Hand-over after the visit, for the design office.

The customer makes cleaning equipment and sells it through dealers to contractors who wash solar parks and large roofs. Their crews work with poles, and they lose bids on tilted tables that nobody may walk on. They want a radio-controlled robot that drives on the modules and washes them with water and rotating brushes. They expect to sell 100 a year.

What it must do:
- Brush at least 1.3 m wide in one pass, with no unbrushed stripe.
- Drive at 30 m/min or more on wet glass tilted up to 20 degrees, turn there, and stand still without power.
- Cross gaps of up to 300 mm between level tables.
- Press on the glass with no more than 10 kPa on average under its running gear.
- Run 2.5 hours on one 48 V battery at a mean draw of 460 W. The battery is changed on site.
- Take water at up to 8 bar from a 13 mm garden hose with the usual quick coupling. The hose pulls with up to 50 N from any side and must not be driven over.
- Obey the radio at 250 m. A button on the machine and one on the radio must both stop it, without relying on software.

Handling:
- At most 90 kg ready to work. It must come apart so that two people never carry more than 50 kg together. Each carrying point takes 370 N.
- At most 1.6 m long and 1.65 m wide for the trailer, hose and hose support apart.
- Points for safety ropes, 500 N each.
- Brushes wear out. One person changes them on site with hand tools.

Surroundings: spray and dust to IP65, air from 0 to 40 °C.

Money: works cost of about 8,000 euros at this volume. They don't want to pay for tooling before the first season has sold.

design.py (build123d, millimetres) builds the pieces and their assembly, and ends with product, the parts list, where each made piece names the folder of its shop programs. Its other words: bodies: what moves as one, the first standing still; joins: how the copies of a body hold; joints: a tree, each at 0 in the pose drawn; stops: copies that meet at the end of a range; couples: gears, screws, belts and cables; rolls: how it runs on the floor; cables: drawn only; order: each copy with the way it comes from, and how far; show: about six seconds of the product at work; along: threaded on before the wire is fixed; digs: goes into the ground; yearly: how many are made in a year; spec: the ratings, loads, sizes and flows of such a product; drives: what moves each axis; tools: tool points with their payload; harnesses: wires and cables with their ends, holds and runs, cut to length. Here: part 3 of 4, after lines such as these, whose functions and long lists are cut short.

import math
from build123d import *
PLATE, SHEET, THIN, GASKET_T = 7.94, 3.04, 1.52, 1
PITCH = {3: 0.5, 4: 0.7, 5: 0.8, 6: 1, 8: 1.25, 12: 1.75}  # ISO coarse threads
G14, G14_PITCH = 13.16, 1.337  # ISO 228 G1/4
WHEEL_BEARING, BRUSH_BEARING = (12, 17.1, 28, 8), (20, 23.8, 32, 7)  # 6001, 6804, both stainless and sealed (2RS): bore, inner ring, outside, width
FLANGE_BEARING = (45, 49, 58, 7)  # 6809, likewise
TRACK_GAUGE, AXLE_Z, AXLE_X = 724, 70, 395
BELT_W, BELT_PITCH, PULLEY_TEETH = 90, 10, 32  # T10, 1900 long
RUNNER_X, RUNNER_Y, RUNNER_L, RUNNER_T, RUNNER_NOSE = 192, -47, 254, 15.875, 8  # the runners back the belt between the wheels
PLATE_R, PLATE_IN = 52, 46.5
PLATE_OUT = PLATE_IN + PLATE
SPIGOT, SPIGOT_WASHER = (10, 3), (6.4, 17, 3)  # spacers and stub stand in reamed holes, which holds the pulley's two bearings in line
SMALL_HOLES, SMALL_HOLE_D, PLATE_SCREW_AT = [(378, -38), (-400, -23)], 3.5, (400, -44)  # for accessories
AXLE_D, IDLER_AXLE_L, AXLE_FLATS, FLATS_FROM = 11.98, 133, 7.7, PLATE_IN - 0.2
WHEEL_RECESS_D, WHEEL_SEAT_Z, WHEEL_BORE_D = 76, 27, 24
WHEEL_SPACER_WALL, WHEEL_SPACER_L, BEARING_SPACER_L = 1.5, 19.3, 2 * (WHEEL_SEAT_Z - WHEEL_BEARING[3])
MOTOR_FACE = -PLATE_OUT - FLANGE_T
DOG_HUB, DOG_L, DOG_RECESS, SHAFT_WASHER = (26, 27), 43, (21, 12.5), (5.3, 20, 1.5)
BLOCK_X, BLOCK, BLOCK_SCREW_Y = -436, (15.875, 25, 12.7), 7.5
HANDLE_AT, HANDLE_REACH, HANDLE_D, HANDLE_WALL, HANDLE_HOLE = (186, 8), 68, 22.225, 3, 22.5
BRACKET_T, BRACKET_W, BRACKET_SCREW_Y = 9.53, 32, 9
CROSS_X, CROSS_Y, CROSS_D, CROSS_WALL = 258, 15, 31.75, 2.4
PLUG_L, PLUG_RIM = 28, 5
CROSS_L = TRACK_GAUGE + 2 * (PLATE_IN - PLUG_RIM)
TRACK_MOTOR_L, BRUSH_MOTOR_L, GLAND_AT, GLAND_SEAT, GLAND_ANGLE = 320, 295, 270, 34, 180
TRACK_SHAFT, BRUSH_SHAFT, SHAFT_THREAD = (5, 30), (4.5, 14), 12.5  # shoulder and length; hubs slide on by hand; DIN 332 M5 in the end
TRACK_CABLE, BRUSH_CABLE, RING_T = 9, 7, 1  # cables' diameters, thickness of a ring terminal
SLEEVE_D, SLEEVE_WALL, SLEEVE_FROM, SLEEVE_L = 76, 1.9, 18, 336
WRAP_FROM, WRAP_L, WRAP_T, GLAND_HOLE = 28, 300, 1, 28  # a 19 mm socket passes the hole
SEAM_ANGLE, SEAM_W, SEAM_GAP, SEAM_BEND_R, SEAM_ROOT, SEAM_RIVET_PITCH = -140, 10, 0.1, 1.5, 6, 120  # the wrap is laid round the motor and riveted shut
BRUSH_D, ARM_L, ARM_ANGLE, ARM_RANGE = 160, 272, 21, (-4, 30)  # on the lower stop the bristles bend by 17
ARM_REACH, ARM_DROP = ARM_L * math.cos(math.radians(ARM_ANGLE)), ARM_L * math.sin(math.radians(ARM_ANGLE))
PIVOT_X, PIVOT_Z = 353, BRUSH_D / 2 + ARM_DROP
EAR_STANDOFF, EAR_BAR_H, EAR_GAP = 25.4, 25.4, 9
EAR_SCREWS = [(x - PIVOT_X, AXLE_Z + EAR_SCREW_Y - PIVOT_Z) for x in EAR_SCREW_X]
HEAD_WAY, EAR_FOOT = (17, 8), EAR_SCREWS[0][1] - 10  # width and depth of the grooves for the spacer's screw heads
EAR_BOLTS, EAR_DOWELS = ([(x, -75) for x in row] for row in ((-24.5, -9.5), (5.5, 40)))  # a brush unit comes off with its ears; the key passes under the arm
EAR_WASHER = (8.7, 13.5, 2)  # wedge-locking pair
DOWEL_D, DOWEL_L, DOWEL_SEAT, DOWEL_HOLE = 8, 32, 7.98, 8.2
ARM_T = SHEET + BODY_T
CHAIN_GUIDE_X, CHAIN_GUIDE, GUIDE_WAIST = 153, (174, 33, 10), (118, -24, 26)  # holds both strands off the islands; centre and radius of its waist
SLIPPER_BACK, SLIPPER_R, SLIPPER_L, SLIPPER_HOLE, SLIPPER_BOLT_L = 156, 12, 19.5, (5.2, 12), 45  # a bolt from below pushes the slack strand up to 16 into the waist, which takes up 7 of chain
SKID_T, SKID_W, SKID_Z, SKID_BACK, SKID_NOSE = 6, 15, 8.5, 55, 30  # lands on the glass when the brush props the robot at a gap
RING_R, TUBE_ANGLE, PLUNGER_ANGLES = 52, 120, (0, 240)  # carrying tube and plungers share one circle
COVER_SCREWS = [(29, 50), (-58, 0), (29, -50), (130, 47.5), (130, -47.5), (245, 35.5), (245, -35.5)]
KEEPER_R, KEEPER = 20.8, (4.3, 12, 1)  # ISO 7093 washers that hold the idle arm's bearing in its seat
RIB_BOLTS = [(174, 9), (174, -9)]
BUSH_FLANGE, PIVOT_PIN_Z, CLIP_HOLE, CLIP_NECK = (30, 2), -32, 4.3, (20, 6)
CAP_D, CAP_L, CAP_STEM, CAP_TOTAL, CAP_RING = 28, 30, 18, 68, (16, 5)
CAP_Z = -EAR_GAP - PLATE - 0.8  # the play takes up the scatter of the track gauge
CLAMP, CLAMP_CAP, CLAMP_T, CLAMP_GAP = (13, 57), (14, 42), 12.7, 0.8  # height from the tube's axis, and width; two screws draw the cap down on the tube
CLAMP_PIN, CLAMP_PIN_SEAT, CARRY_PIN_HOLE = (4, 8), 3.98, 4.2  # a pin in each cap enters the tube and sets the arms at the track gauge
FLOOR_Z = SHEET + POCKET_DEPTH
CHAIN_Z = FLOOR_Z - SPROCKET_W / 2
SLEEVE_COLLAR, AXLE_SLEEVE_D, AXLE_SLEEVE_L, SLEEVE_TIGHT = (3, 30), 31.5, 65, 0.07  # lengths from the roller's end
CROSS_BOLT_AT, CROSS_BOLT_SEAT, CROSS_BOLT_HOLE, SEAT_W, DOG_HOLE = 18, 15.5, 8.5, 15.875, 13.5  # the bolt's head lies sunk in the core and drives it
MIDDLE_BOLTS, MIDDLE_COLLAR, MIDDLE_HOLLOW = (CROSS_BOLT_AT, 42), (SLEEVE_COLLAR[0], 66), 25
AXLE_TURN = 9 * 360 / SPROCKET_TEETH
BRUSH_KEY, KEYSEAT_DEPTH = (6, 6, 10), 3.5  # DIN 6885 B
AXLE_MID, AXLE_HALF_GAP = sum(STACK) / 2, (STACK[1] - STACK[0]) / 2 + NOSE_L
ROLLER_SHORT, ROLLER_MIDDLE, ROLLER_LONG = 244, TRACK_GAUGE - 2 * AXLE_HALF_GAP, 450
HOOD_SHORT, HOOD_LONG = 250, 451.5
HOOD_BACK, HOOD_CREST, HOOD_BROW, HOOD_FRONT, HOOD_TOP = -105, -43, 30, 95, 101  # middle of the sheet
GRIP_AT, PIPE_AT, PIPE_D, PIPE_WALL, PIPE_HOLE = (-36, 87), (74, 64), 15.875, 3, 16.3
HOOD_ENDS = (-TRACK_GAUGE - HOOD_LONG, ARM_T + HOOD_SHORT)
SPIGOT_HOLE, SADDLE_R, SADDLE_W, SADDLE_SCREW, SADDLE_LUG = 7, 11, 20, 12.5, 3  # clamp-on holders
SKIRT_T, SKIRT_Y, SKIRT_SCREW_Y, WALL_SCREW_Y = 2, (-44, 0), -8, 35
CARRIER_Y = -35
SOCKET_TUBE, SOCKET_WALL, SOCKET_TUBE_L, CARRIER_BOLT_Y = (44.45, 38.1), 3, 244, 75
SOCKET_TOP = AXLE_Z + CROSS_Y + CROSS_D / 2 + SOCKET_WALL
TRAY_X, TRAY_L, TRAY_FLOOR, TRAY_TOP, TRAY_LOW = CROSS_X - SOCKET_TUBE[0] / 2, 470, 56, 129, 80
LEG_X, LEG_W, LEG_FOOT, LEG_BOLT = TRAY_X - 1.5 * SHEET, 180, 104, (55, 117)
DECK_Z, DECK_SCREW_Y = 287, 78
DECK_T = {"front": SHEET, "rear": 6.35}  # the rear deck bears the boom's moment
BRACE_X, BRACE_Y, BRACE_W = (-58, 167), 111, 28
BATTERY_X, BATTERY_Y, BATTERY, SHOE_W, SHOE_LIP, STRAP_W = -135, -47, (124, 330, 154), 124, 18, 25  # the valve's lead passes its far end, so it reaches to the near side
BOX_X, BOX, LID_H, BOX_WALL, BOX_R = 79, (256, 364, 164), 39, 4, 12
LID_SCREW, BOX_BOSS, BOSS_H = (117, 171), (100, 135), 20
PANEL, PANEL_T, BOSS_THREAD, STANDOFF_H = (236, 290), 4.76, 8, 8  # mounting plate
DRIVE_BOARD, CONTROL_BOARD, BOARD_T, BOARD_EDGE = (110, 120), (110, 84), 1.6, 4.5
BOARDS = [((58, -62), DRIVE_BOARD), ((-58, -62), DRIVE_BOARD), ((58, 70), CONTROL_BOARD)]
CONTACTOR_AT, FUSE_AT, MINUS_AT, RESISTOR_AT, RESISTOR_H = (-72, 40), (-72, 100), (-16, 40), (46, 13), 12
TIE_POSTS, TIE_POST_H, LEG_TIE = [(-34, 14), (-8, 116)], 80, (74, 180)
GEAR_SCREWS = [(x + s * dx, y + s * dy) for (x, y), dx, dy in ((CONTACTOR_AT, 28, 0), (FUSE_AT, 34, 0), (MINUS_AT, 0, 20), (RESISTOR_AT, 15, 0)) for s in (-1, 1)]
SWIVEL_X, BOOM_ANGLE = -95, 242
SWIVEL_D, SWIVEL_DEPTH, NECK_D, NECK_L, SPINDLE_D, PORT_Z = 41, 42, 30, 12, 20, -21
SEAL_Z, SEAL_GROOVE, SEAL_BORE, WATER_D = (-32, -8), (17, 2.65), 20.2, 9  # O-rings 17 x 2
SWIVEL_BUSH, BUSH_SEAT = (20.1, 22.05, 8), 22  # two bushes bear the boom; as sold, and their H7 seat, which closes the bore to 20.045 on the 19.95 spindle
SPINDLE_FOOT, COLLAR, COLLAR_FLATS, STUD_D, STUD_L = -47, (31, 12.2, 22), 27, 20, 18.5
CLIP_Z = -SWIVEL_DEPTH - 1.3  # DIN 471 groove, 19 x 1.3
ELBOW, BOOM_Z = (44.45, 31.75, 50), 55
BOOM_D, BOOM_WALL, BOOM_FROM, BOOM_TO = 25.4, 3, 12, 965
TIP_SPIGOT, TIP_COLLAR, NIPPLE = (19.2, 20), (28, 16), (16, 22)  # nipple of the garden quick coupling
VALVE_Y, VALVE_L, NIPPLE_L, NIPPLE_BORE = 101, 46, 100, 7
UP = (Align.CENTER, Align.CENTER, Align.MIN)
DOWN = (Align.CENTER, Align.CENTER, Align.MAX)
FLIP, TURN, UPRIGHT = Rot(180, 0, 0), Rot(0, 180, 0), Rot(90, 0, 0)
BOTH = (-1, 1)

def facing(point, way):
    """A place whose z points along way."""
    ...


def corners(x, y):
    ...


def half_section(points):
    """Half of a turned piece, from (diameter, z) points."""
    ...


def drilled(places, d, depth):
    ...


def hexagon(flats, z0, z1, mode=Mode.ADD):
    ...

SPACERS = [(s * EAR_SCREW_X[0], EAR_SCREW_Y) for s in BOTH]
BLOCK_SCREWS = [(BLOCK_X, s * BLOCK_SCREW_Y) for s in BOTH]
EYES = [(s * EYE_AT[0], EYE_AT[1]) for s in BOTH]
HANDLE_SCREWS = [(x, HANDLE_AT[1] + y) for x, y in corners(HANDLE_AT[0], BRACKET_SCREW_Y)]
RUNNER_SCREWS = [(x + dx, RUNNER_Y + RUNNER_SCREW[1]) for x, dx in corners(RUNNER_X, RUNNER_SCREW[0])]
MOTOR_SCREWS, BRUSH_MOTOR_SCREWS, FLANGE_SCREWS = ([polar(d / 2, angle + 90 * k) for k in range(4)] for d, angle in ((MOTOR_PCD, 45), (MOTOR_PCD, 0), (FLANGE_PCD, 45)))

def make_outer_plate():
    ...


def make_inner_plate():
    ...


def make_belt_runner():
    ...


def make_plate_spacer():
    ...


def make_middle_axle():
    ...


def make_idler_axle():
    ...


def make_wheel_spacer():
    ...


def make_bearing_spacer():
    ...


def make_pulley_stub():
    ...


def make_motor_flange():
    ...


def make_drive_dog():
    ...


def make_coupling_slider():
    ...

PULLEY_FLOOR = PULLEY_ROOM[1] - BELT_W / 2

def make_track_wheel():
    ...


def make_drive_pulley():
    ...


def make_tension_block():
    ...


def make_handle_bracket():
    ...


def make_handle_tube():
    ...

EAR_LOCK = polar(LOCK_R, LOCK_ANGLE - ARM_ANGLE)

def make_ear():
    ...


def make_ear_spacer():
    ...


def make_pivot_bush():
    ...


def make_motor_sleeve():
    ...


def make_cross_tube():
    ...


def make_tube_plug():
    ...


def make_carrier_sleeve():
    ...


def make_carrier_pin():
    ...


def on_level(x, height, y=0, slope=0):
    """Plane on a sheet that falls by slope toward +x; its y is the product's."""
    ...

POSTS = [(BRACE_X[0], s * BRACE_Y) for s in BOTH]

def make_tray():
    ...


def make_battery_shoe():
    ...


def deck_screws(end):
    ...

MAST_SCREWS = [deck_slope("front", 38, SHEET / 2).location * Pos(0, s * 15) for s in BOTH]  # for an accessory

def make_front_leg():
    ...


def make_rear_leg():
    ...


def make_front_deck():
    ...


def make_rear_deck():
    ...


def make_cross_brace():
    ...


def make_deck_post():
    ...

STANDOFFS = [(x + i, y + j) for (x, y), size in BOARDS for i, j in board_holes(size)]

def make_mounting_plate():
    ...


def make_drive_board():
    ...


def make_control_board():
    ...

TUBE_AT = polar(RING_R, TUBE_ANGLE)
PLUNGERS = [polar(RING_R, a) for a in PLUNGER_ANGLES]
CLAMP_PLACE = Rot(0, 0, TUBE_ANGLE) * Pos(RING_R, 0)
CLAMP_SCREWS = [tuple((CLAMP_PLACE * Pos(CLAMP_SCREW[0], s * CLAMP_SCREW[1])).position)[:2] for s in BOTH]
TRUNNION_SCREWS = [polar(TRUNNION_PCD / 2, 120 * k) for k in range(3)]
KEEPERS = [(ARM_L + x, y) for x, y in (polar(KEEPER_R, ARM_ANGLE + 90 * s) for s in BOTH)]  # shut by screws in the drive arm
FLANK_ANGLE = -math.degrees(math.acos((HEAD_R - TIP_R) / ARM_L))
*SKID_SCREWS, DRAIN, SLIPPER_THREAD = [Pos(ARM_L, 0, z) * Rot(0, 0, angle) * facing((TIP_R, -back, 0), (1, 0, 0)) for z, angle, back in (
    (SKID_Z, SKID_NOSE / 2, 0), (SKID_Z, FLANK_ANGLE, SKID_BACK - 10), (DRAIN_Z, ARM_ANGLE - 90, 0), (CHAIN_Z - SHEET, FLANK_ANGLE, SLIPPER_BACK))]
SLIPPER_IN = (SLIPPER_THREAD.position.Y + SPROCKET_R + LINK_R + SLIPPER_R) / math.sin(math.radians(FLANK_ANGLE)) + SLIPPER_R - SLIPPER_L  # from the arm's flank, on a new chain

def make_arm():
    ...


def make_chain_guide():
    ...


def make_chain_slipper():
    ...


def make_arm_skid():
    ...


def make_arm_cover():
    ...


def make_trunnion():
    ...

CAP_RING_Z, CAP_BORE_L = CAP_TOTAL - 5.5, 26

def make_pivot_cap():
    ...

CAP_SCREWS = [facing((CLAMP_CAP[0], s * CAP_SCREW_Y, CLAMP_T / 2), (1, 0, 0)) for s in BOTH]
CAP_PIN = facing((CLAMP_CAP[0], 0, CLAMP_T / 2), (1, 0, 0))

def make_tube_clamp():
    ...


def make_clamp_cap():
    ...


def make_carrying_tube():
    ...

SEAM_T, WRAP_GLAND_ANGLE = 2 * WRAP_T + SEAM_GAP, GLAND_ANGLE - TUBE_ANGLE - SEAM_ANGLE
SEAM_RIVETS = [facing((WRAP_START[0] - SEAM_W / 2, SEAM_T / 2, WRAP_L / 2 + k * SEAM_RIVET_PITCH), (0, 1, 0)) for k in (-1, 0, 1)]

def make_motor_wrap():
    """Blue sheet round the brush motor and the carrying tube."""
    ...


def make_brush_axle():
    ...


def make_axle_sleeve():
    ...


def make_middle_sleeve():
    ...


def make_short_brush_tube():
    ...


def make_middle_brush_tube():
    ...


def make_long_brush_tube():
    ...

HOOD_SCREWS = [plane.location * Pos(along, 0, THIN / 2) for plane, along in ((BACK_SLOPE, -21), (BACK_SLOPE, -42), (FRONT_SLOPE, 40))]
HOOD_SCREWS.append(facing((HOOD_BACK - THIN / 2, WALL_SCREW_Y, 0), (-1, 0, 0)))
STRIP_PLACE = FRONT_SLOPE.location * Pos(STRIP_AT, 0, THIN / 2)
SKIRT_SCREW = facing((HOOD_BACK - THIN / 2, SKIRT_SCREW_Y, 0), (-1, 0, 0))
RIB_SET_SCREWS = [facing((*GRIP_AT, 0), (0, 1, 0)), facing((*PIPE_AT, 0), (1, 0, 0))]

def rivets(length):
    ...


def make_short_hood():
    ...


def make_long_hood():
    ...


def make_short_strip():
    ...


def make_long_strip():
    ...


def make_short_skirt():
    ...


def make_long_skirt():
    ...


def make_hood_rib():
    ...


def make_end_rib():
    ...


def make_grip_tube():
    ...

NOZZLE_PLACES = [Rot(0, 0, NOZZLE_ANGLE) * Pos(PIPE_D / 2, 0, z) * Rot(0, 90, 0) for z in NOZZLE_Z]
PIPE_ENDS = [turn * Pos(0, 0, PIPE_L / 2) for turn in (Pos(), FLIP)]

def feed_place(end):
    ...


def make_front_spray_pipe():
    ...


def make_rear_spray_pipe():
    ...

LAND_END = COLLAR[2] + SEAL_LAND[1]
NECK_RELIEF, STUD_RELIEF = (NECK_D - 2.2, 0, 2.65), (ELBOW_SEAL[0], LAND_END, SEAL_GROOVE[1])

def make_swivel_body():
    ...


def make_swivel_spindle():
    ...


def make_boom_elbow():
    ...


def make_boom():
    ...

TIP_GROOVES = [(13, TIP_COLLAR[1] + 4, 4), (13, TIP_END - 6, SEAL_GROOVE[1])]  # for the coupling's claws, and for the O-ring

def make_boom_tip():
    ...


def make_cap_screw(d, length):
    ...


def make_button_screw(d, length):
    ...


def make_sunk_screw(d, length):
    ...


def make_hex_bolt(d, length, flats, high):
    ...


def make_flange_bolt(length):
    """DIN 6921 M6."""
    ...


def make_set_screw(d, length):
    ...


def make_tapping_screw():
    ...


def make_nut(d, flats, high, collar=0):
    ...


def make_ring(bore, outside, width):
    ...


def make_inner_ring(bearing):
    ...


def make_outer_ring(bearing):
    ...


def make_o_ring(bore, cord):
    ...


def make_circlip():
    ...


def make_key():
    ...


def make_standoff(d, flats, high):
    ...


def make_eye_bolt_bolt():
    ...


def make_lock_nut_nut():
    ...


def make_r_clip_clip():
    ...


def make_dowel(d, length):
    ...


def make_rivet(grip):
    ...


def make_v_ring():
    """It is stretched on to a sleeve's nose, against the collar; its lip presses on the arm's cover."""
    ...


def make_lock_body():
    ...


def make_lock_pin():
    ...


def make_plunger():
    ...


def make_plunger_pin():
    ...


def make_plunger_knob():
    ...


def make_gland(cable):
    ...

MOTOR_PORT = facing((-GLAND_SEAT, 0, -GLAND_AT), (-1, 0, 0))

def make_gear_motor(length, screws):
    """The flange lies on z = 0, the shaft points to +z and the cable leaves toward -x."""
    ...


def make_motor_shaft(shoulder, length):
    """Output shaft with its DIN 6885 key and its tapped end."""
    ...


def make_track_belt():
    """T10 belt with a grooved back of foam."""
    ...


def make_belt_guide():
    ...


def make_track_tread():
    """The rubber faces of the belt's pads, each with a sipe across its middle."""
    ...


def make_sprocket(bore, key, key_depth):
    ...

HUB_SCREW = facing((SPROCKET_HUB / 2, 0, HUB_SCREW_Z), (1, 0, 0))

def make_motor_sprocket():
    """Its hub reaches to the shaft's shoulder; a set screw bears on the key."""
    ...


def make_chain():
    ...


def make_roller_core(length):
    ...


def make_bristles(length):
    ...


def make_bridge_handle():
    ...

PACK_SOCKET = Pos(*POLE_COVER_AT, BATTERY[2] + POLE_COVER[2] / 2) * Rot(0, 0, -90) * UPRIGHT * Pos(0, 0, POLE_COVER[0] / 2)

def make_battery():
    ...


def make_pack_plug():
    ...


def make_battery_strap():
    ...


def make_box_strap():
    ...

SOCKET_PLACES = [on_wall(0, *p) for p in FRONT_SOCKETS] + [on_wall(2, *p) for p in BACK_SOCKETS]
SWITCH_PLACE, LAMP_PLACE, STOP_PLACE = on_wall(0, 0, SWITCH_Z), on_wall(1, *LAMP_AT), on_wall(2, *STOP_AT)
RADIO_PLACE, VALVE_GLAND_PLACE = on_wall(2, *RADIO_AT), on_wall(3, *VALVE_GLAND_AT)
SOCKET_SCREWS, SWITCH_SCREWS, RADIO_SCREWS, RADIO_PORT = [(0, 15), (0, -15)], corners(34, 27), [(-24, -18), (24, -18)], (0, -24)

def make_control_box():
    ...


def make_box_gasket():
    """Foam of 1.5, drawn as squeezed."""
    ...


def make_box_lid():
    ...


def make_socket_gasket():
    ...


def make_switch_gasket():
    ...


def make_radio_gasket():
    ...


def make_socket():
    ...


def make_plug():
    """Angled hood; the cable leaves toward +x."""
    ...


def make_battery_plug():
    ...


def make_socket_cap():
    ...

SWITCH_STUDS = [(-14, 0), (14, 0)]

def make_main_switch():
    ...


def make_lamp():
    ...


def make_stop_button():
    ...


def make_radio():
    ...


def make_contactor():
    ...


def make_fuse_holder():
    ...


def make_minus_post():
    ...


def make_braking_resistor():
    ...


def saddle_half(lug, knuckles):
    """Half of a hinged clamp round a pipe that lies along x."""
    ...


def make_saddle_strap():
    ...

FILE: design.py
def saddle(stem, bore):
    """Its spigot enters the pipe, which lies below z = 0; the seal round the spigot is part of the unit."""
    with BuildPart() as part:
        with Locations((0, 0, -PIPE_D / 2)):
            add(saddle_half(8, [0]))
            drilled([Pos(0, SADDLE_SCREW) * FLIP], 2.2, 8)
        revolve(half_section([(bore, -3.5), (SPIGOT_HOLE - 0.1, -3.5), (SPIGOT_HOLE - 0.1, 0.1), (stem[0][0], 0.1), *stem, (bore, stem[-1][1])]))
    return part.part


def make_nozzle_holder():
    return saddle([(13, 13), (12, 13), (12, 20)], 4)


def make_nozzle_cap():
    with BuildPart() as cap:
        revolve(half_section([(0, 13), (20, 13), (20, 24), (12, 27), (9, 30), (0, 30)]))
        with Locations((0, 0, 18)):
            Box(27, 3, 10)  # wings
        drilled([Pos(0, 0, 13) * FLIP], 12, 7)
        Hole(0.6)
        with Locations((0, 0, 30)):
            Box(14, 1.4, 3, mode=Mode.SUBTRACT)  # the fan lies along the brush
    return cap.part


def make_feed_fitting():
    return saddle([(13, 5), (17, 7), (17, 24), (13, 24), (13, 25), (17, 25), (17, 27)], 5)


VALVE_LEAD = (-24, VALVE_L / 2 + 2, 21)


def make_valve():
    with BuildPart() as valve:
        with Locations((0, VALVE_L / 2)):
            Box(30, VALVE_L, 30)
        drilled([facing((0, 0, 0), (0, -1, 0)), facing((0, VALVE_L, 0), (0, 1, 0))], G14, 12)
        drilled([facing((0, 0, 0), (0, -1, 0))], 8, VALVE_L)
        with BuildSketch(Plane.XY.offset(15)):  # coil
            with Locations((0, VALVE_L / 2 + 2)):
                RectangleRounded(30, 32, 8)
        extrude(amount=32)
        with Locations(VALVE_LEAD):
            Box(20, 24, 24, align=UP)
    return valve.part


def make_y_fitting():
    with BuildPart() as fitting:
        hexagon(17, 0, 7)
        Cylinder(G14 / 2, 9, align=DOWN)
        with BuildSketch(Plane.XY.offset(7)):
            SlotCenterToCenter(18, 18)
        extrude(amount=30)
        drilled([(0, 0, 18)], 8, 27)
        drilled([(s * 9, 0, 37) for s in BOTH], 7, 25)
        with Locations((0, 0, 15)):
            Box(18, 6, 7, mode=Mode.SUBTRACT)
    return fitting.part


HOSE_THREAD, HOSE_NUT_Z, HOSE_SEAT = 24, 38, 44  # the nut screws on to the coupling and grips the hose


def make_hose_coupling():
    claw = TIP_GROOVES[0][1] - TIP_COLLAR[1]
    with BuildPart() as coupling:
        revolve(half_section([(16.2, 0.5), (31, 0.5), (34, 4), (34, 12), (31, 20), (34, 30), (32, HOSE_NUT_Z), (HOSE_THREAD, HOSE_NUT_Z), (HOSE_THREAD, HOSE_SEAT),
                              (WATER_D, HOSE_SEAT), (WATER_D, NIPPLE[1] + 0.5), (16.2, NIPPLE[1] + 0.5), (16.2, claw + 4), (15, claw + 4), (16.2, claw + 1)]))
        with Locations((0, 0, 20)), PolarLocations(33, 2, 90):
            Sphere(19, mode=Mode.SUBTRACT)  # hollows for finger and thumb
    return coupling.part


def make_hose_nut():
    with BuildPart() as nut:
        revolve(half_section([(HOSE_THREAD, HOSE_NUT_Z), (31, HOSE_NUT_Z), (31, 52), (23, 66), (17, 66), (17, HOSE_SEAT), (HOSE_THREAD, HOSE_SEAT)]))
        with Locations((0, 0, HOSE_SEAT)), PolarLocations(16.5, 10, 18):
            Cylinder(2.5, 20, align=UP, mode=Mode.SUBTRACT)  # flutes
    return nut.part


HOSE_BEND = Pos(-130, 0, 72) * Rot(0, -40, 0) * Pos(130, 0, 0)


def make_supply_hose():
    with BuildPart() as hose:
        with BuildLine():
            start = Line((0, 0, HOSE_SEAT), (0, 0, 72))
            bend = TangentArc(start @ 1, HOSE_BEND.position, tangent=start % 1)
            Line(bend @ 1, bend @ 1 + 80 * (bend % 1))
        with BuildSketch(Plane.XY.offset(HOSE_SEAT)):
            Circle(8.5)
            Circle(6.5, mode=Mode.SUBTRACT)
        sweep()
    return hose.part


def make_hose_ball():
    with BuildPart() as ball:
        Sphere(23)
        Hole(8.5)
        drilled([facing((23, s * 14, 0), (1, 0, 0)) for s in BOTH], 7, 14)  # its two clamping screws lie in these
    return ball.part


# ---- Places
TRACKS = [Rot(0, 0, a) * Pos(0, -TRACK_GAUGE / 2, AXLE_Z) * UPRIGHT for a in (0, 180)]  # near, far
FACES = [t * turn * Pos(0, 0, PLATE_OUT) for t in TRACKS for turn in (Pos(), FLIP)]  # outer and inner, x toward the drive
EAR_FACES = [t * turn * Pos(0, 0, PLATE_OUT) for t in TRACKS for turn in (Pos(), TURN)]  # the same, x toward the ear
EAR_PLACE = Pos(PIVOT_X, PIVOT_Z - AXLE_Z, EAR_STANDOFF)
EAR_SEATS = [face * EAR_PLACE for face in EAR_FACES]
LOCK_PLACE = Pos(*EAR_LOCK) * FLIP * Rot(0, 0, 30)
PULLEYS = [t * Pos(AXLE_X, 0) for t in TRACKS]
DOGS = [pulley * Pos(0, 0, MOTOR_FACE + TRACK_SHAFT[0]) for pulley in PULLEYS]
WHEELS = [t * Pos(x, 0) for t in TRACKS for x in (0, -AXLE_X)]
WHEEL_SIDES = [wheel * turn for wheel in WHEELS for turn in (Pos(), FLIP)]
UNITS = [seat * Pos(0, 0, PLATE + EAR_GAP) for seat in EAR_SEATS[::2]]  # front, rear
PIVOTS = [unit * Pos(0, 0, z) for unit in UNITS for z in (0, -TRACK_GAUGE)]  # idle arm, drive arm
EARS = [pivot * Pos(0, 0, -PLATE - EAR_GAP) for pivot in PIVOTS]
ARMS = [pivot * Rot(0, 0, -ARM_ANGLE) for pivot in PIVOTS]
DRIVE_ARMS = ARMS[1::2]
AXLES = [arm * Pos(ARM_L, 0) * Rot(0, 0, AXLE_TURN) for arm in ARMS]
AXLE_ENDS = [axle * Pos(0, 0, AXLE_MID) * turn * Pos(0, 0, AXLE_HALF_GAP) for axle in AXLES for turn in (Pos(), TURN)]
OUTER_ENDS, MIDDLE_ENDS = ([end for n, end in enumerate(AXLE_ENDS) if n % 4 in kind] for kind in ((0, 3), (1, 2)))
CROSS_BOLTS = [facing((0, CROSS_BOLT_SEAT, z), (0, 1, 0)) for z in MIDDLE_BOLTS]
CLAMPS = [arm * Pos(0, 0, ARM_T) * CLAMP_PLACE for arm in ARMS]
WRAPS = [arm * Pos(0, 0, ARM_T + WRAP_FROM) * Rot(0, 0, TUBE_ANGLE + SEAM_ANGLE) for arm in DRIVE_ARMS]
SLIPPER_BOLT = Pos(0, 0, SHEET) * SLIPPER_THREAD
SLIPPER_PLACE = Pos((SLIPPER_BOLT * Pos(0, 0, -SLIPPER_IN)).position) * Rot(0, 0, FLANK_ANGLE)
HOODS = [unit * Pos(ARM_REACH, -ARM_DROP) for unit in UNITS]
SHORT_AT, LONG_AT = [ARM_T + HOOD_SHORT / 2, -HOOD_SHORT / 2], [ARM_T - TRACK_GAUGE + HOOD_LONG / 2, -TRACK_GAUGE - HOOD_LONG / 2]
SECTIONS = [(z, HOOD_SHORT) for z in SHORT_AT] + [(z, HOOD_LONG) for z in LONG_AT]
RIB_AT = [z + s * (PLATE - length) / 2 for z, length in SECTIONS for s in BOTH]
SKIRT_PLACE = Pos(HOOD_BACK - THIN / 2, 0) * Rot(0, -90, 0)
PIPES = [at * Pos(*PIPE_AT, sum(HOOD_ENDS) / 2) for at in HOODS]
FEEDS = [pipe * feed_place(end) for pipe, end in zip(PIPES, BOTH)]
SADDLES = [at for pipe, feed in zip(PIPES, FEEDS) for at in [*[pipe * place for place in NOZZLE_PLACES], feed]]
STRAP_PLACE = Pos(0, 0, -PIPE_D / 2) * TURN
CARRIER = Pos(0, CARRIER_Y, 0)
BENT = CARRIER * UPRIGHT
BATTERY_PLACE = CARRIER * Pos(BATTERY_X, BATTERY_Y, TRAY_FLOOR + SHEET)
BOX_PLACE = CARRIER * Pos(BOX_X, 0, TRAY_FLOOR)
PANEL_PLACE = BOX_PLACE * Pos(0, 0, BOSS_H + PANEL_T)
BOARD_PLACES = [PANEL_PLACE * Pos(*at, STANDOFF_H) for at, _ in BOARDS]
PLUG_PLACES = [BOX_PLACE * SOCKET_PLACES[k] * Pos(0, 0, 24) * Rot(0, 0, a) for k, a in ((0, 0), (1, 180), (4, 180), (5, 0), (6, 0))]
SWIVEL = CARRIER * Pos(SWIVEL_X, 0, DECK_Z - DECK_T["rear"])
VALVE_PLACE = SWIVEL * Pos(0, VALVE_Y, PORT_Z)
Y_PLACE = VALVE_PLACE * Pos(0, VALVE_L) * Rot(-90, 0, 0)
BOOM = SWIVEL * Rot(0, 0, BOOM_ANGLE)
TIP = BOOM * Pos(BOOM_TO, 0, BOOM_Z) * Rot(0, 90, 0) * Rot(0, 0, 180)
DECK_SCREWS = deck_screws("front") + MAST_SCREWS + [on_level(BRACE_X[1], DECK_Z + SHEET, s * BRACE_Y).location for s in BOTH]
SLEEVE_FEET = [Pos(x, y, SOCKET_TOP - SOCKET_TUBE[1]) for x, y in corners(CROSS_X, CARRIER_BOLT_Y)]
LEG_BOLTS = [facing((x, y, LEG_BOLT[1]), (-x, 0, 0)) for x, y in corners(LEG_X - SHEET / 2, LEG_BOLT[0])]
STUDS = {name: (on, x + dx, y, z, rings) for name, on, (x, y), dx, z, rings in (
    ("fuse in", "Fuse holder-1", FUSE_AT, -15, 17, 1), ("fuse out", "Fuse holder-1", FUSE_AT, 15, 17, 1), ("minus", "Minus post-1", MINUS_AT, 0, 29, 4),
    ("contactor in", "Contactor-1", CONTACTOR_AT, 11, 51, 2), ("contactor out", "Contactor-1", CONTACTOR_AT, -11, 51, 2))}
TRACK_GLAND = facing((-GLAND_SEAT, 0, MOTOR_FACE - GLAND_AT), (-1, 0, 0))
BRUSH_GLAND = facing((-GLAND_SEAT, 0, ARM_T + GLAND_AT), (-1, 0, 0))


def copies(piece, frames, *places):
    """The piece at each of the places in each of the frames."""
    return [frame * place * piece for frame in frames for place in places or [Pos()]]


def at_z(points, z, turn=Pos()):
    return [Pos(x, y, z) * turn for x, y in points]


def along(heights, *places):
    return [Pos(0, 0, z) * place for z in heights for place in places or [Pos()]]


if __name__ == "__main__":
    m4_screw, m5_nut = make_button_screw(4, 10), make_nut(5, 8, 4.7, 1.5)
    m3_nut, sealing_screw = make_nut(3, 5.5, 2.4, 1.6), make_button_screw(3, 14)
    assembly = Compound(children=[
        # Carrier
        BENT * make_tray(),  # Tray-1
        *copies(make_carrier_sleeve(), [BENT], *[Pos(s * CROSS_X, SOCKET_TOP - SOCKET_TUBE[1] / 2) for s in BOTH]),  # Carrier sleeve
        BATTERY_PLACE * Pos(0, 0, -SHEET) * Rot(0, 0, 90) * UPRIGHT * make_battery_shoe(),  # Battery shoe-1
        *copies(make_cross_tube(), [UPRIGHT], *[Pos(s * CROSS_X, AXLE_Z + CROSS_Y) for s in BOTH]),  # Cross tube
        *copies(make_tube_plug(), [UPRIGHT * Pos(s * CROSS_X, AXLE_Z + CROSS_Y) for s in BOTH], *[turn * Pos(0, 0, -CROSS_L / 2 - PLUG_RIM) for turn in (Pos(), FLIP)]),  # Tube plug
        *copies(make_bridge_handle(), [CARRIER], *[Pos(s * CROSS_X, 0, SOCKET_TOP) for s in BOTH]),  # Carrier handle
        *copies(make_cap_screw(8, 60), [CARRIER], *at_z(corners(CROSS_X, CARRIER_BOLT_Y), SOCKET_TOP + 8)),  # Carrier bolt
        *copies(make_carrier_pin(), [CARRIER], *SLEEVE_FEET),  # Carrier pin
        *copies(make_ring(8.4, 16, 1.6), [CARRIER * at for at in SLEEVE_FEET], FLIP),  # Carrier washer
        *copies(make_nut(8, 13, 6.8, 2.4), [CARRIER * at for at in SLEEVE_FEET], Pos(0, 0, -1.6) * FLIP),  # Carrier nut
        BENT * make_front_leg(),  # Front leg-1
        BENT * make_rear_leg(),  # Rear leg-1
        *copies(make_button_screw(6, 16), [CARRIER], *LEG_BOLTS),  # Leg screw
        *copies(make_nut(6, 10, 5.2, 1.8), [CARRIER], *[at * Pos(0, 0, -2 * SHEET) * FLIP for at in LEG_BOLTS]),  # Leg nut
        BENT * make_front_deck(),  # Front deck-1
        BENT * make_rear_deck(),  # Rear deck-1
        CARRIER * Pos(sum(BRACE_X) / 2, 0, DECK_Z) * make_cross_brace(),  # Cross brace-1
        *copies(make_button_screw(5, 16), [BENT], *DECK_SCREWS),  # Deck screw
        *copies(m5_nut, [BENT], *[at * Pos(0, 0, -SHEET * (1 if at in MAST_SCREWS else 2)) * FLIP for at in DECK_SCREWS]),  # Deck nut
        *copies(make_button_screw(5, 20), [BENT], *deck_screws("rear")),  # Rear deck screw
        *copies(m5_nut, [BENT * at for at in deck_screws("rear")], Pos(0, 0, -DECK_T["rear"] - SHEET) * FLIP),  # Rear deck nut
        *copies(make_deck_post(), [CARRIER], *at_z(POSTS, TRAY_FLOOR)),  # Deck post
        *copies(make_button_screw(5, 16), [CARRIER], *at_z(POSTS, TRAY_FLOOR - SHEET, FLIP), *at_z(POSTS, DECK_Z + SHEET)),  # Post screw
        BATTERY_PLACE * make_battery(),  # Battery-1
        BATTERY_PLACE * PACK_SOCKET * make_pack_plug(),  # Pack plug-1
        BATTERY_PLACE * Pos(0, -BATTERY_Y, -SHEET) * make_battery_strap(),  # Battery strap-1
        # Control box
        BOX_PLACE * make_control_box(),  # Control box-1
        BOX_PLACE * Pos(0, 0, BOX[2]) * make_box_gasket(),  # Box gasket-1
        BOX_PLACE * Pos(0, 0, BOX[2] + GASKET_T) * make_box_lid(),  # Box lid-1
        *copies(make_cap_screw(5, 25), [BOX_PLACE], *at_z(corners(*LID_SCREW), BOX[2] + 15)),  # Lid screw
        BOX_PLACE * make_box_strap(),  # Box strap-1
        *copies(make_button_screw(5, 10), [BOX_PLACE], *at_z(corners(*BOX_BOSS), -SHEET, FLIP)),  # Box screw
        *copies(make_button_screw(5, 12), [PANEL_PLACE], *at_z(corners(*BOX_BOSS), 0)),  # Mounting screw
        PANEL_PLACE * Pos(0, 0, -PANEL_T) * make_mounting_plate(),  # Mounting plate-1
        *copies(make_standoff(3, 5.5, STANDOFF_H), [PANEL_PLACE], *at_z(STANDOFFS, 0)),  # Standoff
        *copies(make_standoff(4, 8, TIE_POST_H), [PANEL_PLACE], *at_z(TIE_POSTS, 0)),  # Tie post
        *copies(make_drive_board(), BOARD_PLACES[:2]),  # Drive board
        BOARD_PLACES[2] * make_control_board(),  # Control board-1
        *copies(make_button_screw(3, 6), [PANEL_PLACE], *at_z(STANDOFFS, STANDOFF_H + BOARD_T)),  # Board screw
        PANEL_PLACE * Pos(*CONTACTOR_AT) * make_contactor(),  # Contactor-1
        PANEL_PLACE * Pos(*FUSE_AT) * make_fuse_holder(),  # Fuse holder-1
        PANEL_PLACE * Pos(*MINUS_AT) * Rot(0, 0, 90) * make_minus_post(),  # Minus post-1
        PANEL_PLACE * Pos(*RESISTOR_AT) * make_braking_resistor(),  # Braking resistor-1
        *copies(m4_screw, [PANEL_PLACE], *at_z(GEAR_SCREWS, 4)),  # Panel screw
        *copies(make_nut(5, 8, 4.7), [PANEL_PLACE], *[Pos(x, y, z + rings * RING_T) for _, x, y, z, rings in STUDS.values()]),  # Stud nut
        *copies(make_socket(), [BOX_PLACE], *SOCKET_PLACES),  # Socket
        *copies(make_plug(), PLUG_PLACES[:4]),  # Plug
        PLUG_PLACES[4] * make_battery_plug(),  # Battery plug-1
        *copies(make_socket_cap(), [BOX_PLACE * at for at in SOCKET_PLACES[2:4]], Pos(0, 0, 24)),  # Socket cap
        *copies(make_socket_gasket(), [BOX_PLACE], *SOCKET_PLACES),  # Socket gasket
        *copies(sealing_screw, [BOX_PLACE * at for at in SOCKET_PLACES], *at_z(SOCKET_SCREWS, 4)),  # Socket screw
        *copies(m3_nut, [BOX_PLACE * at for at in SOCKET_PLACES], *at_z(SOCKET_SCREWS, -BOX_WALL, FLIP * Rot(0, 0, 30))),  # Socket nut
        BOX_PLACE * SWITCH_PLACE * make_main_switch(),  # Main switch-1
        BOX_PLACE * SWITCH_PLACE * make_switch_gasket(),  # Switch gasket-1
        *copies(sealing_screw, [BOX_PLACE * SWITCH_PLACE], *at_z(SWITCH_SCREWS, 4)),  # Switch screw

        *copies(m3_nut, [BOX_PLACE * SWITCH_PLACE], *at_z(SWITCH_SCREWS, -BOX_WALL, FLIP)),  # Switch flange nut
        *copies(make_nut(6, 10, 5.2), [BOX_PLACE * SWITCH_PLACE], *at_z(SWITCH_STUDS, -24, FLIP)),  # Switch nut
        BOX_PLACE * LAMP_PLACE * make_lamp(),  # Lamp-1
        BOX_PLACE * STOP_PLACE * make_stop_button(),  # Stop button-1
        *copies(make_nut(22, 26, 5), [BOX_PLACE * LAMP_PLACE, BOX_PLACE * STOP_PLACE], Pos(0, 0, -BOX_WALL) * FLIP),  # Panel nut
        BOX_PLACE * RADIO_PLACE * make_radio(),  # Radio receiver-1
        BOX_PLACE * RADIO_PLACE * make_radio_gasket(),  # Radio gasket-1
        *copies(m4_screw, [BOX_PLACE * RADIO_PLACE], *at_z(RADIO_SCREWS, -BOX_WALL, FLIP)),  # Radio screw
        BOX_PLACE * VALVE_GLAND_PLACE * make_gland(5.2),  # Box gland-1
        BOX_PLACE * VALVE_GLAND_PLACE * Pos(0, 0, -BOX_WALL) * FLIP * make_lock_nut_nut(),  # Gland nut-1
        # Track units
        *copies(make_outer_plate(), TRACKS, Pos(0, 0, PLATE_IN)),  # Outer plate
        *copies(make_inner_plate(), TRACKS, Pos(0, 0, -PLATE_OUT)),  # Inner plate
        *copies(make_button_screw(4, 8), TRACKS, Pos(*PLATE_SCREW_AT, PLATE_OUT)),  # Plate screw
        *copies(make_plate_spacer(), TRACKS, *at_z(SPACERS, 0)),  # Plate spacer
        *copies(make_ring(*SPIGOT_WASHER), EAR_FACES, Pos(*SPACERS[0])),  # Spacer washer
        *copies(make_button_screw(6, 20), EAR_FACES, Pos(*SPACERS[0], SPIGOT_WASHER[2])),  # Spacer screw
        *copies(make_hex_bolt(12, 30, 18, 7.5), FACES[::2], *[Pos(s * CROSS_X, CROSS_Y) for s in BOTH]),  # Track bolt
        *copies(make_gear_motor(TRACK_MOTOR_L, MOTOR_SCREWS), PULLEYS, Pos(0, 0, MOTOR_FACE)),  # Track motor
        *copies(make_motor_shaft(*TRACK_SHAFT), PULLEYS, Pos(0, 0, MOTOR_FACE)),  # Track motor shaft
        *copies(make_motor_flange(), PULLEYS, Pos(0, 0, MOTOR_FACE)),  # Motor flange
        *copies(make_sunk_screw(5, 16), PULLEYS, *at_z(MOTOR_SCREWS, -PLATE_OUT)),  # Track motor screw
        *copies(make_cap_screw(5, 16), PULLEYS, *at_z(FLANGE_SCREWS, MOTOR_FACE, FLIP)),  # Flange screw
        *copies(make_drive_dog(), DOGS),  # Drive dog
        *copies(make_ring(*SHAFT_WASHER), DOGS, Pos(0, 0, DOG_L - DOG_RECESS[1])),  # Shaft washer
        *copies(make_button_screw(5, 12), DOGS, Pos(0, 0, DOG_L - DOG_RECESS[1] + SHAFT_WASHER[2])),  # Shaft screw
        *copies(make_coupling_slider(), PULLEYS, Pos(0, 0, (MOTOR_FACE + TRACK_SHAFT[0] + DOG_L + PULLEY_FLOOR) / 2)),  # Coupling slider
        *copies(make_motor_sleeve(), PULLEYS, Pos(0, 0, MOTOR_FACE - SLEEVE_FROM) * TURN),  # Motor sleeve
        *copies(make_gland(TRACK_CABLE + 0.2), PULLEYS, TRACK_GLAND),  # Track gland
        *copies(make_drive_pulley(), PULLEYS),  # Drive pulley
        *copies(make_outer_ring(WHEEL_BEARING), PULLEYS, Pos(0, 0, BELT_W / 2 - WHEEL_BEARING[3])),  # Pulley bearing outer
        *copies(make_inner_ring(WHEEL_BEARING), PULLEYS, Pos(0, 0, BELT_W / 2 - WHEEL_BEARING[3])),  # Pulley bearing inner
        *copies(make_outer_ring(FLANGE_BEARING), PULLEYS, Pos(0, 0, -BELT_W / 2)),  # Flange bearing outer
        *copies(make_inner_ring(FLANGE_BEARING), PULLEYS, Pos(0, 0, -BELT_W / 2)),  # Flange bearing inner
        *copies(make_pulley_stub(), PULLEYS, Pos(0, 0, PLATE_IN) * FLIP),  # Pulley stub
        *copies(make_ring(*SPIGOT_WASHER), PULLEYS, Pos(0, 0, PLATE_OUT)),  # Stub washer
        *copies(make_button_screw(6, 20), PULLEYS, Pos(0, 0, PLATE_OUT + SPIGOT_WASHER[2])),  # Stub screw
        *copies(make_track_wheel(), WHEELS),  # Track wheel
        *copies(make_outer_ring(WHEEL_BEARING), WHEEL_SIDES, Pos(0, 0, WHEEL_SEAT_Z - WHEEL_BEARING[3])),  # Wheel bearing outer
        *copies(make_inner_ring(WHEEL_BEARING), WHEEL_SIDES, Pos(0, 0, WHEEL_SEAT_Z - WHEEL_BEARING[3])),  # Wheel bearing inner
        *copies(make_wheel_spacer(), WHEEL_SIDES, Pos(0, 0, WHEEL_SEAT_Z)),  # Wheel spacer
        *copies(make_bearing_spacer(), WHEELS, Pos(0, 0, -BEARING_SPACER_L / 2)),  # Bearing spacer
        *copies(make_middle_axle(), TRACKS, Pos(0, 0, -PLATE_IN)),  # Middle axle
        *copies(make_sunk_screw(6, 20), FACES),  # Axle screw
        *copies(make_idler_axle(), TRACKS, Pos(-AXLE_X, 0, -IDLER_AXLE_L / 2)),  # Idler axle
        *copies(make_tension_block(), FACES, Pos(BLOCK_X, 0)),  # Tension block
        *copies(make_button_screw(4, 20), FACES, *at_z(BLOCK_SCREWS, BLOCK[2])),  # Block screw
        *copies(make_cap_screw(4, 55), FACES, facing((BLOCK_X - BLOCK[0] / 2, 0, BLOCK[2] / 2), (-1, 0, 0))),  # Tension screw
        *copies(make_nut(4, 7, 3.2), FACES, facing((BLOCK_X + BLOCK[0] / 2, 0, BLOCK[2] / 2), (1, 0, 0))),  # Tension nut
        *copies(make_belt_runner(), TRACKS, *[Pos(s * RUNNER_X, RUNNER_Y) for s in BOTH]),  # Belt runner
        *copies(make_sunk_screw(5, 25), EAR_FACES, *at_z(RUNNER_SCREWS, 0)),  # Runner screw
        *copies(make_track_belt(), TRACKS),  # Track belt
        *copies(make_belt_guide(), TRACKS),  # Belt guide
        *copies(make_track_tread(), TRACKS),  # Track tread
        *copies(make_eye_bolt_bolt(), TRACKS, *at_z(EYES, PLATE_OUT)),  # Rope eye
        *copies(make_nut(8, 13, 4), TRACKS, *at_z(EYES, PLATE_IN, FLIP * Rot(0, 0, 30))),  # Eye nut
        *copies(make_handle_bracket(), TRACKS, *[Pos(s * HANDLE_AT[0] + BRACKET_T / 2, HANDLE_AT[1], PLATE_OUT) * Rot(0, -90, 0) for s in BOTH]),  # Handle bracket
        *copies(make_handle_tube(), TRACKS, Pos(0, HANDLE_AT[1], PLATE_OUT + HANDLE_REACH) * Rot(0, 90, 0)),  # Handle tube
        *copies(make_cap_screw(5, 18), TRACKS, *at_z(HANDLE_SCREWS, PLATE_IN, FLIP)),  # Handle screw
        *copies(make_ear_spacer(), EAR_SEATS),  # Ear spacer
        *copies(make_dowel(DOWEL_D, DOWEL_L), EAR_SEATS, *at_z(EAR_DOWELS, -EAR_STANDOFF)),  # Ear dowel
        *copies(make_flange_bolt(40), EAR_SEATS, *at_z(EAR_SCREWS[:1], -HEAD_WAY[1])),  # Long ear screw
        *copies(make_flange_bolt(25), EAR_SEATS, *at_z(EAR_SCREWS[1:], -HEAD_WAY[1])),  # Ear screw
        # Brush units
        *copies(make_ear(), EARS),  # Ear
        *copies(make_ring(*EAR_WASHER), EARS, *at_z(EAR_BOLTS, PLATE)),  # Ear washer
        *copies(make_cap_screw(8, 25), EARS, *at_z(EAR_BOLTS, PLATE + EAR_WASHER[2])),  # Ear bolt
        *copies(make_pivot_bush(), EARS, Pos(0, 0, PLATE + BUSH_FLANGE[1]) * FLIP),  # Pivot bush
        *copies(make_arm(), ARMS, Pos(0, 0, SHEET)),  # Arm
        *copies(make_arm_cover(), ARMS),  # Arm cover
        *copies(m4_screw, ARMS, *at_z(COVER_SCREWS, 0, FLIP)),  # Cover screw
        *copies(make_trunnion(), ARMS, FLIP),  # Trunnion
        *copies(make_sunk_screw(3, 8), ARMS, *at_z(TRUNNION_SCREWS, SHEET)),  # Trunnion screw
        *copies(make_pivot_cap(), PIVOTS, Pos(0, 0, CAP_Z) * FLIP),  # Pivot cap
        *copies(make_o_ring(*CAP_RING), PIVOTS, Pos(0, 0, CAP_Z - CAP_RING_Z)),  # Grip ring
        *copies(make_r_clip_clip(), PIVOTS, Pos(0, 0, PIVOT_PIN_Z)),  # Cap clip
        *copies(make_lock_body(), EARS, LOCK_PLACE),  # Lock body
        *copies(make_lock_pin(), EARS, LOCK_PLACE),  # Lock pin
        *copies(make_plunger(), ARMS, *at_z(PLUNGERS, ARM_T)),  # Plunger
        *copies(make_plunger_pin(), ARMS, *at_z(PLUNGERS, ARM_T)),  # Plunger pin
        *copies(make_plunger_knob(), ARMS, *at_z(PLUNGERS, ARM_T)),  # Plunger knob
        *copies(make_tube_clamp(), CLAMPS),  # Tube clamp
        *copies(make_button_screw(5, 25), ARMS, *at_z(CLAMP_SCREWS, ARM_T + CLAMP_T)),  # Clamp screw
        *copies(make_clamp_cap(), CLAMPS),  # Clamp cap
        *copies(make_dowel(*CLAMP_PIN), CLAMPS, CAP_PIN * FLIP),  # Clamp pin
        *copies(make_button_screw(5, 25), CLAMPS, *CAP_SCREWS),  # Clamp cap screw
        *copies(make_carrying_tube(), DRIVE_ARMS, Pos(*TUBE_AT, SHEET) * Rot(0, 0, TUBE_ANGLE - 90)),  # Carrying tube
        *copies(make_gear_motor(BRUSH_MOTOR_L, BRUSH_MOTOR_SCREWS), DRIVE_ARMS, Pos(0, 0, ARM_T) * FLIP),  # Brush motor
        *copies(make_motor_shaft(*BRUSH_SHAFT), DRIVE_ARMS, Pos(0, 0, ARM_T) * FLIP),  # Brush motor shaft
        *copies(make_ring(5.3, 10, 1), DRIVE_ARMS, *at_z(BRUSH_MOTOR_SCREWS, FLOOR_Z, FLIP)),  # Brush motor washer
        *copies(make_cap_screw(5, 20), DRIVE_ARMS, *at_z(BRUSH_MOTOR_SCREWS, FLOOR_Z - 1, FLIP)),  # Brush motor screw
        *copies(make_motor_wrap(), WRAPS),  # Motor wrap
        *copies(make_rivet(SEAM_T), WRAPS, *SEAM_RIVETS),  # Wrap rivet
        *copies(make_gland(BRUSH_CABLE + 0.2), DRIVE_ARMS, BRUSH_GLAND),  # Brush gland
        *copies(make_motor_sprocket(), DRIVE_ARMS, Pos(0, 0, CHAIN_Z)),  # Motor sprocket
        *copies(make_set_screw(4, 6), DRIVE_ARMS, Pos(0, 0, CHAIN_Z) * HUB_SCREW),  # Sprocket set screw
        *copies(make_sprocket(BRUSH_BEARING[0] + 0.04, BRUSH_KEY[1], 2.8), AXLES[1::2], Pos(0, 0, CHAIN_Z)),  # Brush sprocket
        *copies(make_key(), AXLES[1::2], Pos((BRUSH_BEARING[0] + BRUSH_KEY[0]) / 2 - KEYSEAT_DEPTH, 0, CHAIN_Z)),  # Key
        *copies(make_chain(), DRIVE_ARMS, Pos(ARM_L / 2, 0, CHAIN_Z)),  # Chain
        *copies(make_chain_guide(), DRIVE_ARMS, Pos(0, 0, CHAIN_Z - CHAIN_GUIDE[2] / 2)),  # Chain guide
        *copies(make_chain_slipper(), DRIVE_ARMS, SLIPPER_PLACE),  # Chain slipper
        *copies(make_hex_bolt(5, SLIPPER_BOLT_L, 8, 3.5), DRIVE_ARMS, SLIPPER_BOLT * Pos(0, 0, SLIPPER_BOLT_L - SLIPPER_IN - SLIPPER_HOLE[1])),  # Slipper bolt
        *copies(make_nut(5, 8, 4.7), DRIVE_ARMS, SLIPPER_BOLT),  # Slipper nut
        *copies(make_set_screw(6, 8), DRIVE_ARMS, Pos(0, 0, SHEET) * DRAIN),  # Drain plug
        *copies(make_v_ring(), AXLE_ENDS[3::4], Pos(0, 0, SLEEVE_COLLAR[0])),  # Case seal
        *copies(make_button_screw(4, 8), DRIVE_ARMS, *at_z(KEEPERS, ARM_T)),  # Case screw
        *copies(make_arm_skid(), ARMS, Pos(0, 0, SHEET + SKID_Z - SKID_W / 2)),  # Arm skid
        *copies(make_button_screw(4, 16), ARMS, *along([SHEET], *[at * Pos(0, 0, SKID_T) for at in SKID_SCREWS])),  # Skid screw
        *copies(make_outer_ring(BRUSH_BEARING), ARMS, Pos(ARM_L, 0, FLOOR_Z)),  # Brush bearing outer
        *copies(make_inner_ring(BRUSH_BEARING), ARMS, Pos(ARM_L, 0, FLOOR_Z)),  # Brush bearing inner
        *copies(make_ring(*KEEPER), ARMS[::2], *at_z(KEEPERS, FLOOR_Z, FLIP)),  # Keeper washer
        *copies(make_button_screw(4, 8), ARMS[::2], *at_z(KEEPERS, FLOOR_Z - KEEPER[2], FLIP)),  # Keeper screw
        *copies(make_brush_axle(), AXLES, Pos(0, 0, AXLE_MID)),  # Brush axle
        *copies(make_axle_sleeve(), OUTER_ENDS),  # Axle sleeve
        *copies(make_middle_sleeve(), MIDDLE_ENDS),  # Middle sleeve
        *copies(make_short_brush_tube(), AXLE_ENDS[0::4], Pos(0, 0, SLEEVE_COLLAR[1])),  # Short brush tube
        *copies(make_middle_brush_tube(), AXLE_ENDS[2::4], Pos(0, 0, MIDDLE_COLLAR[1])),  # Middle brush tube
        *copies(make_long_brush_tube(), AXLE_ENDS[3::4], Pos(0, 0, SLEEVE_COLLAR[1])),  # Long brush tube
        *copies(make_roller_core(ROLLER_SHORT), AXLE_ENDS[0::4]),  # Short roller core
        *copies(make_roller_core(ROLLER_MIDDLE), AXLE_ENDS[2::4]),  # Middle roller core
        *copies(make_roller_core(ROLLER_LONG), AXLE_ENDS[3::4]),  # Long roller core
        *copies(make_bristles(ROLLER_SHORT), AXLE_ENDS[0::4]),  # Short bristles
        *copies(make_bristles(ROLLER_MIDDLE), AXLE_ENDS[2::4]),  # Middle bristles
        *copies(make_bristles(ROLLER_LONG), AXLE_ENDS[3::4]),  # Long bristles
        *copies(make_cap_screw(8, 20), OUTER_ENDS, CROSS_BOLTS[0]),  # Cross bolt
        *copies(make_cap_screw(8, 20), MIDDLE_ENDS, *CROSS_BOLTS),  # Middle bolt
        *copies(make_hood_rib(), HOODS, *along(RIB_AT[1:-1])),  # Hood rib
        *copies(make_end_rib(), HOODS, *along(RIB_AT[::7])),  # End rib
        *copies(make_cap_screw(5, 45), ARMS, *at_z(RIB_BOLTS, ARM_T + PLATE)),  # Rib bolt
        *copies(m5_nut, ARMS, *at_z(RIB_BOLTS, -PLATE, FLIP)),  # Rib nut
        *copies(make_short_hood(), HOODS, *along(SHORT_AT)),  # Short hood
        *copies(make_long_hood(), HOODS, *along(LONG_AT)),  # Long hood
        *copies(make_short_strip(), HOODS, *along(SHORT_AT, STRIP_PLACE)),  # Short strip
        *copies(make_long_strip(), HOODS, *along(LONG_AT, STRIP_PLACE)),  # Long strip
        *copies(make_rivet(2 * THIN), HOODS, *[Pos(0, 0, z) * STRIP_PLACE * Pos(*at, THIN) for z, length in SECTIONS for at in rivets(length)]),  # Strip rivet
        *copies(make_button_screw(4, 8), HOODS, *along(RIB_AT, *HOOD_SCREWS)),  # Hood screw
        *copies(make_short_skirt(), HOODS, *along(SHORT_AT, SKIRT_PLACE)),  # Short skirt
        *copies(make_long_skirt(), HOODS, *along(LONG_AT, SKIRT_PLACE)),  # Long skirt
        *copies(m4_screw, HOODS, *along(RIB_AT + SHORT_AT + LONG_AT, SKIRT_SCREW * Pos(0, 0, SKIRT_T))),  # Skirt screw
        *copies(make_nut(4, 7, 3.2, 1.8), HOODS, *along(SHORT_AT + LONG_AT, SKIRT_SCREW * Pos(0, 0, -THIN) * FLIP)),  # Skirt nut
        *copies(make_grip_tube(), HOODS, Pos(*GRIP_AT, sum(HOOD_ENDS) / 2)),  # Grip tube
        *copies(make_set_screw(4, 5), HOODS, *along(RIB_AT[::7], *[at * Pos(0, 0, PIPE_D / 2 + 5) for at in RIB_SET_SCREWS])),  # Rib set screw
        PIPES[0] * make_front_spray_pipe(),  # Front spray pipe-1
        PIPES[1] * make_rear_spray_pipe(),  # Rear spray pipe-1
        *copies(make_set_screw(12, 8), PIPES, *PIPE_ENDS),  # Pipe plug
        *copies(make_nozzle_holder(), PIPES, *NOZZLE_PLACES),  # Nozzle holder
        *copies(make_nozzle_cap(), PIPES, *NOZZLE_PLACES),  # Nozzle cap
        *copies(make_feed_fitting(), FEEDS),  # Feed fitting
        *copies(make_saddle_strap(), [at for at in SADDLES if at not in FEEDS], STRAP_PLACE),  # Nozzle strap
        *copies(make_saddle_strap(), FEEDS, STRAP_PLACE),  # Feed strap
        *copies(make_tapping_screw(), SADDLES, STRAP_PLACE * Pos(0, SADDLE_SCREW, SADDLE_LUG)),  # Saddle screw
        # Boom and valve
        SWIVEL * make_swivel_body(),  # Swivel body-1
        SWIVEL * Pos(0, 0, DECK_T["rear"]) * make_nut(NECK_D, 36, 5),  # Swivel nut-1
        *copies(make_ring(*SWIVEL_BUSH), [SWIVEL], *along([-SWIVEL_DEPTH, NECK_L - SWIVEL_BUSH[2]])),  # Swivel bush
        BOOM * make_swivel_spindle(),  # Swivel spindle-1
        *copies(make_o_ring(SEAL_GROOVE[0], 2), [BOOM], *along(SEAL_Z)),  # Swivel seal
        BOOM * Pos(0, 0, CLIP_Z) * make_circlip(),  # Circlip-1
        BOOM * Pos(0, 0, COLLAR[2]) * make_boom_elbow(),  # Boom elbow-1
        BOOM * Pos(0, 0, LAND_END + SEAL_GROOVE[1] / 2) * make_o_ring(SEAL_GROOVE[0], 2),  # Elbow seal-1
        BOOM * Pos(BOOM_FROM, 0, BOOM_Z) * Rot(0, 90, 0) * make_boom(),  # Boom-1
        TIP * make_boom_tip(),  # Boom tip-1
        TIP * Pos(0, 0, TIP_GROOVES[1][1] + SEAL_GROOVE[1] / 2) * make_o_ring(TIP_GROOVES[1][0], 2),  # Tip seal-1
        TIP * Pos(0, 0, TIP_COLLAR[1]) * make_hose_coupling(),  # Hose coupling-1
        TIP * Pos(0, 0, TIP_COLLAR[1]) * make_hose_nut(),  # Hose nut-1
        TIP * Pos(0, 0, TIP_COLLAR[1]) * make_supply_hose(),  # Supply hose-1
        TIP * Pos(0, 0, TIP_COLLAR[1]) * HOSE_BEND * Pos(0, 0, 25) * make_hose_ball(),  # Hose ball-1
        VALVE_PLACE * Pos(0, 10) * UPRIGHT * make_ring(NIPPLE_BORE, G14, NIPPLE_L),  # Valve nipple-1
        VALVE_PLACE * make_valve(),  # Water valve-1
        Y_PLACE * make_y_fitting(),  # Y fitting-1
    ])


# ---- Pieces
ALU, ALU_SHEET, ALU_TUBE, STAINLESS, ACETAL = "aluminium 6061-T6", "aluminium 5052-H32", "aluminium 6063-T6", "stainless steel 303", "acetal (POM)"
BRIGHT, BLACK, BLUE = "aluminium", "black paint", "#2a9df0 plastic"


def thread(male, d, pitch, start, end):
    return {"male": male, "d": d, "pitch": pitch, "from": list(start), "to": list(end)}


def nut_threads(places, d, depth, pitch=None):
    return [thread(False, d, pitch or PITCH[d], at.position, (at * Pos(0, 0, -depth)).position) for at in places]


def stud_threads(points, d, pitch, z0, z1):
    return [thread(True, d, pitch, (x, y, z0), (x, y, z1)) for x, y in points]


def made(material, finish, *names, **more):
    return {name: {"folder": name.lower().replace(" ", "_"), "material": material, "finish": finish, **more} for name in names}


def standard(size, *names):
    return {name: {"bought": size, "finish": "black rubber" if size.startswith("ORING") else "stainless steel"} for name in names}


def unit(name, material, finish, grams, **more):
    return {"bought": name, "material": material, "finish": finish, "grams": grams, **more}


MIDDLE = [(0, 0)]
TRACK_DRIVE = "planetary gear motor 72 mm, 48 V 200 W, 25:1, 120 rpm, 14 N m, spring-applied brake, two Hall sensors, IP65"
BRUSH_DRIVE = "planetary gear motor 72 mm, 48 V 180 W, 10:1, 300 rpm, 5.2 N m, IP65"
THIN_BEARING = "ball bearing 6809-2RS C3, 45 x 58 x 7, stainless, 5 kN"
PORT_THREAD = nut_threads([MOTOR_PORT], 16, 10, 1.5)
BELT = "timing belt T10, 90 wide, endless, 1900 long, with nylon-faced teeth, guide rib and grooved backing, 35 Shore A"
ENCLOSURE = "enclosure 256 x 364 x 204, IP66, with brass inserts and cut-outs"
CONNECTOR = "heavy-duty connector size 3A, IP65, inserts of 10 and 40 A, gland seals with one hole or two"
PACK = "lithium-ion battery 48 V 35 Ah with protection board, thermistor, 30 A fuse, pull loop and locking 50 A plug, IP65"
PLUNGER = "index plunger M16x1.5, long thread, pin 10, travel 8, with rest position, stainless"
LOCK = "index plunger M10x1 with pull ring, pin 6, travel 8, with rest position, stainless"
SWITCH, RECEIVER = "battery isolator switch 48 V 100 A, IP66", "radio receiver 2.4 GHz, 300 m, 12 V, serial output and stop relay, IP67"
NOZZLE = "nozzle holder M12x1, on a hinged clamp for 16 mm pipe, 7 mm spigot with EPDM seal"
FEED = "push-in fitting for 10 mm tube, on a hinged clamp for 16 mm pipe, 7 mm spigot with EPDM seal"
VALVE, COUPLING = "solenoid water valve G1/4, closed at rest, 12 V 6 W, 10 bar, IP65", "garden hose 13 mm with quick coupling and stop ball"
pieces = {
    **made(ALU, BRIGHT, "Outer plate", "Inner plate", "Plate spacer", "Tension block", "Ear", "Ear spacer", "Tube plug", "Arm", "Arm cover", "Pivot cap", "Tube clamp",
           "Clamp cap", "Motor flange", "Axle sleeve", "Middle sleeve", "Hood rib", "End rib", "Boom tip"),
    **made("aluminium 7075-T6", BRIGHT, "Drive dog"),
    **made(ALU, BLACK, "Handle bracket", "Boom"), **made(ALU, "black anodised aluminium", "Deck post", "Drive pulley"),
    **made(ALU, BLACK, "Boom elbow", threads=nut_threads([FLIP], STUD_D, STUD_L + 3, 1.5)),
    **made(ALU_SHEET, BRIGHT, "Tray", "Battery shoe", "Mounting plate", "Short hood", "Long hood", "Short strip", "Long strip"),
    **made(ALU_SHEET, BLACK, "Front leg", "Rear leg", "Front deck", "Rear deck", "Cross brace"),
    **made(ALU_TUBE, BRIGHT, "Carrier sleeve", "Cross tube", "Wheel spacer", "Bearing spacer", "Carrying tube", "Short brush tube", "Middle brush tube", "Long brush tube", "Grip tube",
           "Front spray pipe", "Rear spray pipe"),
    **made(ALU_TUBE, BLACK, "Handle tube"),
    **made("stainless steel 304", "stainless steel", "Carrier pin"),
    **made("HDPE", "#e6e3d8 plastic", "Belt runner"),
    **made(STAINLESS, "stainless steel", "Middle axle", "Idler axle", "Pulley stub", "Trunnion", "Brush axle"),
    **made(STAINLESS, "stainless steel", "Swivel spindle", threads=stud_threads(MIDDLE, STUD_D, 1.5, LAND_END + STUD_RELIEF[2], COLLAR[2] + STUD_L)),
    **made("brass C360", "nickel", "Swivel body"),
    **made(ACETAL, "black plastic", "Track wheel", "Pivot bush", "Chain guide", "Chain slipper", "Arm skid", "Coupling slider"),
    **made("PVC", BLUE, "Motor sleeve"),
    **made("PP", BLUE, "Motor wrap"),
    **made("rubber EPDM", "black rubber", "Short skirt", "Long skirt"),
    **made("FR4", "green", "Drive board", "Control board"),
    **standard("ISO4762 M5x18", "Handle screw"), **standard("ISO4762 M5x25", "Lid screw"), **standard("ISO4762 M5x20", "Brush motor screw"),
